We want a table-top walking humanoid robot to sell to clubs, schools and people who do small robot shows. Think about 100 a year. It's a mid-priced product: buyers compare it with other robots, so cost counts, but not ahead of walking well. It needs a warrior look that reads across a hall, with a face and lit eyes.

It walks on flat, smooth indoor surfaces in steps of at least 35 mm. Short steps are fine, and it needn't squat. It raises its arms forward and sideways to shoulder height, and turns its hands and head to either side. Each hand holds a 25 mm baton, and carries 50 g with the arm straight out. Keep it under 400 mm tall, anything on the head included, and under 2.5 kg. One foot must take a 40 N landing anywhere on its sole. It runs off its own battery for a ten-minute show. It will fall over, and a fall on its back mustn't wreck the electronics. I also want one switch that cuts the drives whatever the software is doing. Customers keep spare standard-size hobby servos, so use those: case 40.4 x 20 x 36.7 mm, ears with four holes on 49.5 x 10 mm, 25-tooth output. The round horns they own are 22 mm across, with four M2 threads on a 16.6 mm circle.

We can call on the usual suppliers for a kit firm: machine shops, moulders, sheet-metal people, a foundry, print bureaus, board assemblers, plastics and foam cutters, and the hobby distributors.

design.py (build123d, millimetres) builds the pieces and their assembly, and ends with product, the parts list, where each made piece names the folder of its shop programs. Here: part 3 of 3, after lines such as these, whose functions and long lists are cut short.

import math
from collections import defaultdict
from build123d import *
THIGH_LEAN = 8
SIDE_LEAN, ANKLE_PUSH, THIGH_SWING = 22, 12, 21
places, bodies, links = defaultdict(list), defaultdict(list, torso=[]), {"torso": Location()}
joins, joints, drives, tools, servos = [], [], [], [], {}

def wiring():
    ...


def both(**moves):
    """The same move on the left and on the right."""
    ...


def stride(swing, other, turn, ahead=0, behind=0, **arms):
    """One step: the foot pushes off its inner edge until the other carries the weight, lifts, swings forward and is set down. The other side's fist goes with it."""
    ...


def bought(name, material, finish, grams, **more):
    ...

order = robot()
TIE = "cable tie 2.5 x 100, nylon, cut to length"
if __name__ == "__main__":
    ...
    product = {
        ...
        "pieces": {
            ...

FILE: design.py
            "Servo socket": bought("keyed pin header 1x3, 2.54 mm pitch, 4 A", "pa66", "white plastic", 0.35),
            "Servo plug": bought("keyed crimp plug 1x3, 2.54 mm pitch, 4 A", "pa66", "black plastic", 0.4),
            "Switch socket": bought("keyed pin header 1x2, 2.54 mm pitch, 4 A", "pa66", "white plastic", 0.25),
            "Switch plug": bought("keyed crimp plug 1x2, 2.54 mm pitch, 4 A", "pa66", "black plastic", 0.3),
            "Battery socket": bought("XT60 board connector, right-angled, 60 A", "pa66", "yellow plastic", 4),
            "Battery plug": bought("XT60 cable plug, 60 A", "pa66", "yellow plastic", 3.4),
            "Battery": bought("LiFePO4 battery pack 6.6 V 1500 mAh, 35 C (52 A), hard case, with protection board and thermistor", "abs", "black plastic", 95),
            "Battery strap": bought("hook-and-loop strap 12 x 250", "fabric", "black fabric", 1.5, flexible=True),
            "Power switch": bought("rocker switch 21 x 15, 1-pole, 6 A 12 V DC", "pa66", "black plastic", 4),
            "Cable tie": bought(TIE, "pa66", "natural white nylon", 0.15, flexible=True),
            "Shin tie": bought(TIE, "pa66", "natural white nylon", 0.14, flexible=True),
            "Thigh tie": bought(TIE, "pa66", "natural white nylon", 0.22, flexible=True),
            "Arm tie": bought(TIE, "pa66", "natural white nylon", 0.14, flexible=True),
            "Jump ring": bought("jump ring 7.4 x 1, nickel-plated", "mild steel", "chrome", 0.12),
        },
        "bodies": dict(bodies),
        # Screws in tapped metal and the M2 nuts get medium threadlocker, the bearings in aluminium retaining compound. Both are anaerobic and crack ABS, so neither is used
        # from the elbow's horn down: there the horn, pivot and case screws get a plastic-safe cyanoacrylate threadlocker, and the fingers' bearings are pressed in dry.
        # The M3 bolts through the hands' plates have washers and locknuts, and are tightened to 250 N (0.15 N m over the locknut's drag): 8.5 MPa on the ABS
        "joins": joins,
        # The ranges are the controller's limits. A leg's brackets keep 3 degrees in hand in any mix of hip pitch, knee and ankle; the fingertips meet the thumb within 1 degree of theirs.
        "joints": joints,
        "drives": drives,
        "tools": tools,
        "balances": True,  # it walks; without power it sags
        # Rails: 6.6 V from the pack (52 A) through 14 AWG leads and an XT60 plug (60 A) to the board; all 19 servos stalled draw 48 A. Each limb has a rail of its own,
        # with fuse, MOSFET, gate driver and controller pin: each leg 14 A at stall on a 15 A fuse, the left arm 9.4 A and the right arm with the neck 10.8 A, on 12 A fuses.
        # The fuses guard against shorts. Against overload each servo's socket has a 20 milliohm shunt, read to 2 mA by one of seven three-channel monitors. A servo that draws
        # over a third of its own stall current for two seconds (leg 1.2 A, shoulder 0.85 A, the others 0.48 A) has its set point eased back until it draws less, so the fingers
        # go on holding with 0.21 N m. If that doesn't help within a second, or it draws more than at stall, its limb's rail alone is cut and the other three keep their pose.
        # The rocker switch (J23) has a 1 A fuse and feeds the 3.3 V regulator (0.4 A) and the gate of the transistor through which all four gate drivers return. It is the stop:
        # a 1 kilohm pull-down and a low-leakage diode keep that gate low while USB feeds the controller, so it cuts every drive whatever the program does.
        # The controller is commanded by radio, start button or USB, senses tilt with gyro and accelerometer, and starts the servos one by one. Each servo holds its own driver
        # and potentiometer and has no brake; its three-core lead (ground, supply, pulse; 3.5 A at most; ordered 600 long, cut and crimped) ends on a 4 A socket of its own.
        # J1 to J9: left ankle, knee, hip pitch, hip roll, shoulder pitch, shoulder roll, twist, elbow, grip; J11 to J19: the right ones; J10: both eye lamps, on the left
        # arm's rail; J20: neck; J22: USB, with a TVS array on both data lines right behind the socket.
        "cables": wiring(),
        "order": order,
        "show": [{"light": True, "seconds": 0.3},
                 {"move": both(shoulder_roll=85, grip=-55, hip_pitch=48, knee=-48), "seconds": 1},
                 {"move": both(elbow=75, arm_twist=-70, grip=0, hip_pitch=0, knee=0), "seconds": 0.8},
                 *stride("left", "right", -40, THIGH_LEAN + THIGH_SWING, THIGH_LEAN - THIGH_SWING, shoulder_roll=45, elbow=25, arm_twist=0),
                 *stride("right", "left", 40, elbow=0),
                 {"move": both(shoulder_roll=0), "seconds": 0.7}],
        "spec": {"grams": 2200, "volts": 6.6,
                 "loads": [{"on": "Foot-1", "newtons": 40, "way": [0, 0, 1]},  # landing on one foot
                           *[{"joint": drive["joint"], "newton_metres": drive["peak"]} for drive in drives if drive["joint"].startswith("left")]]},
    }
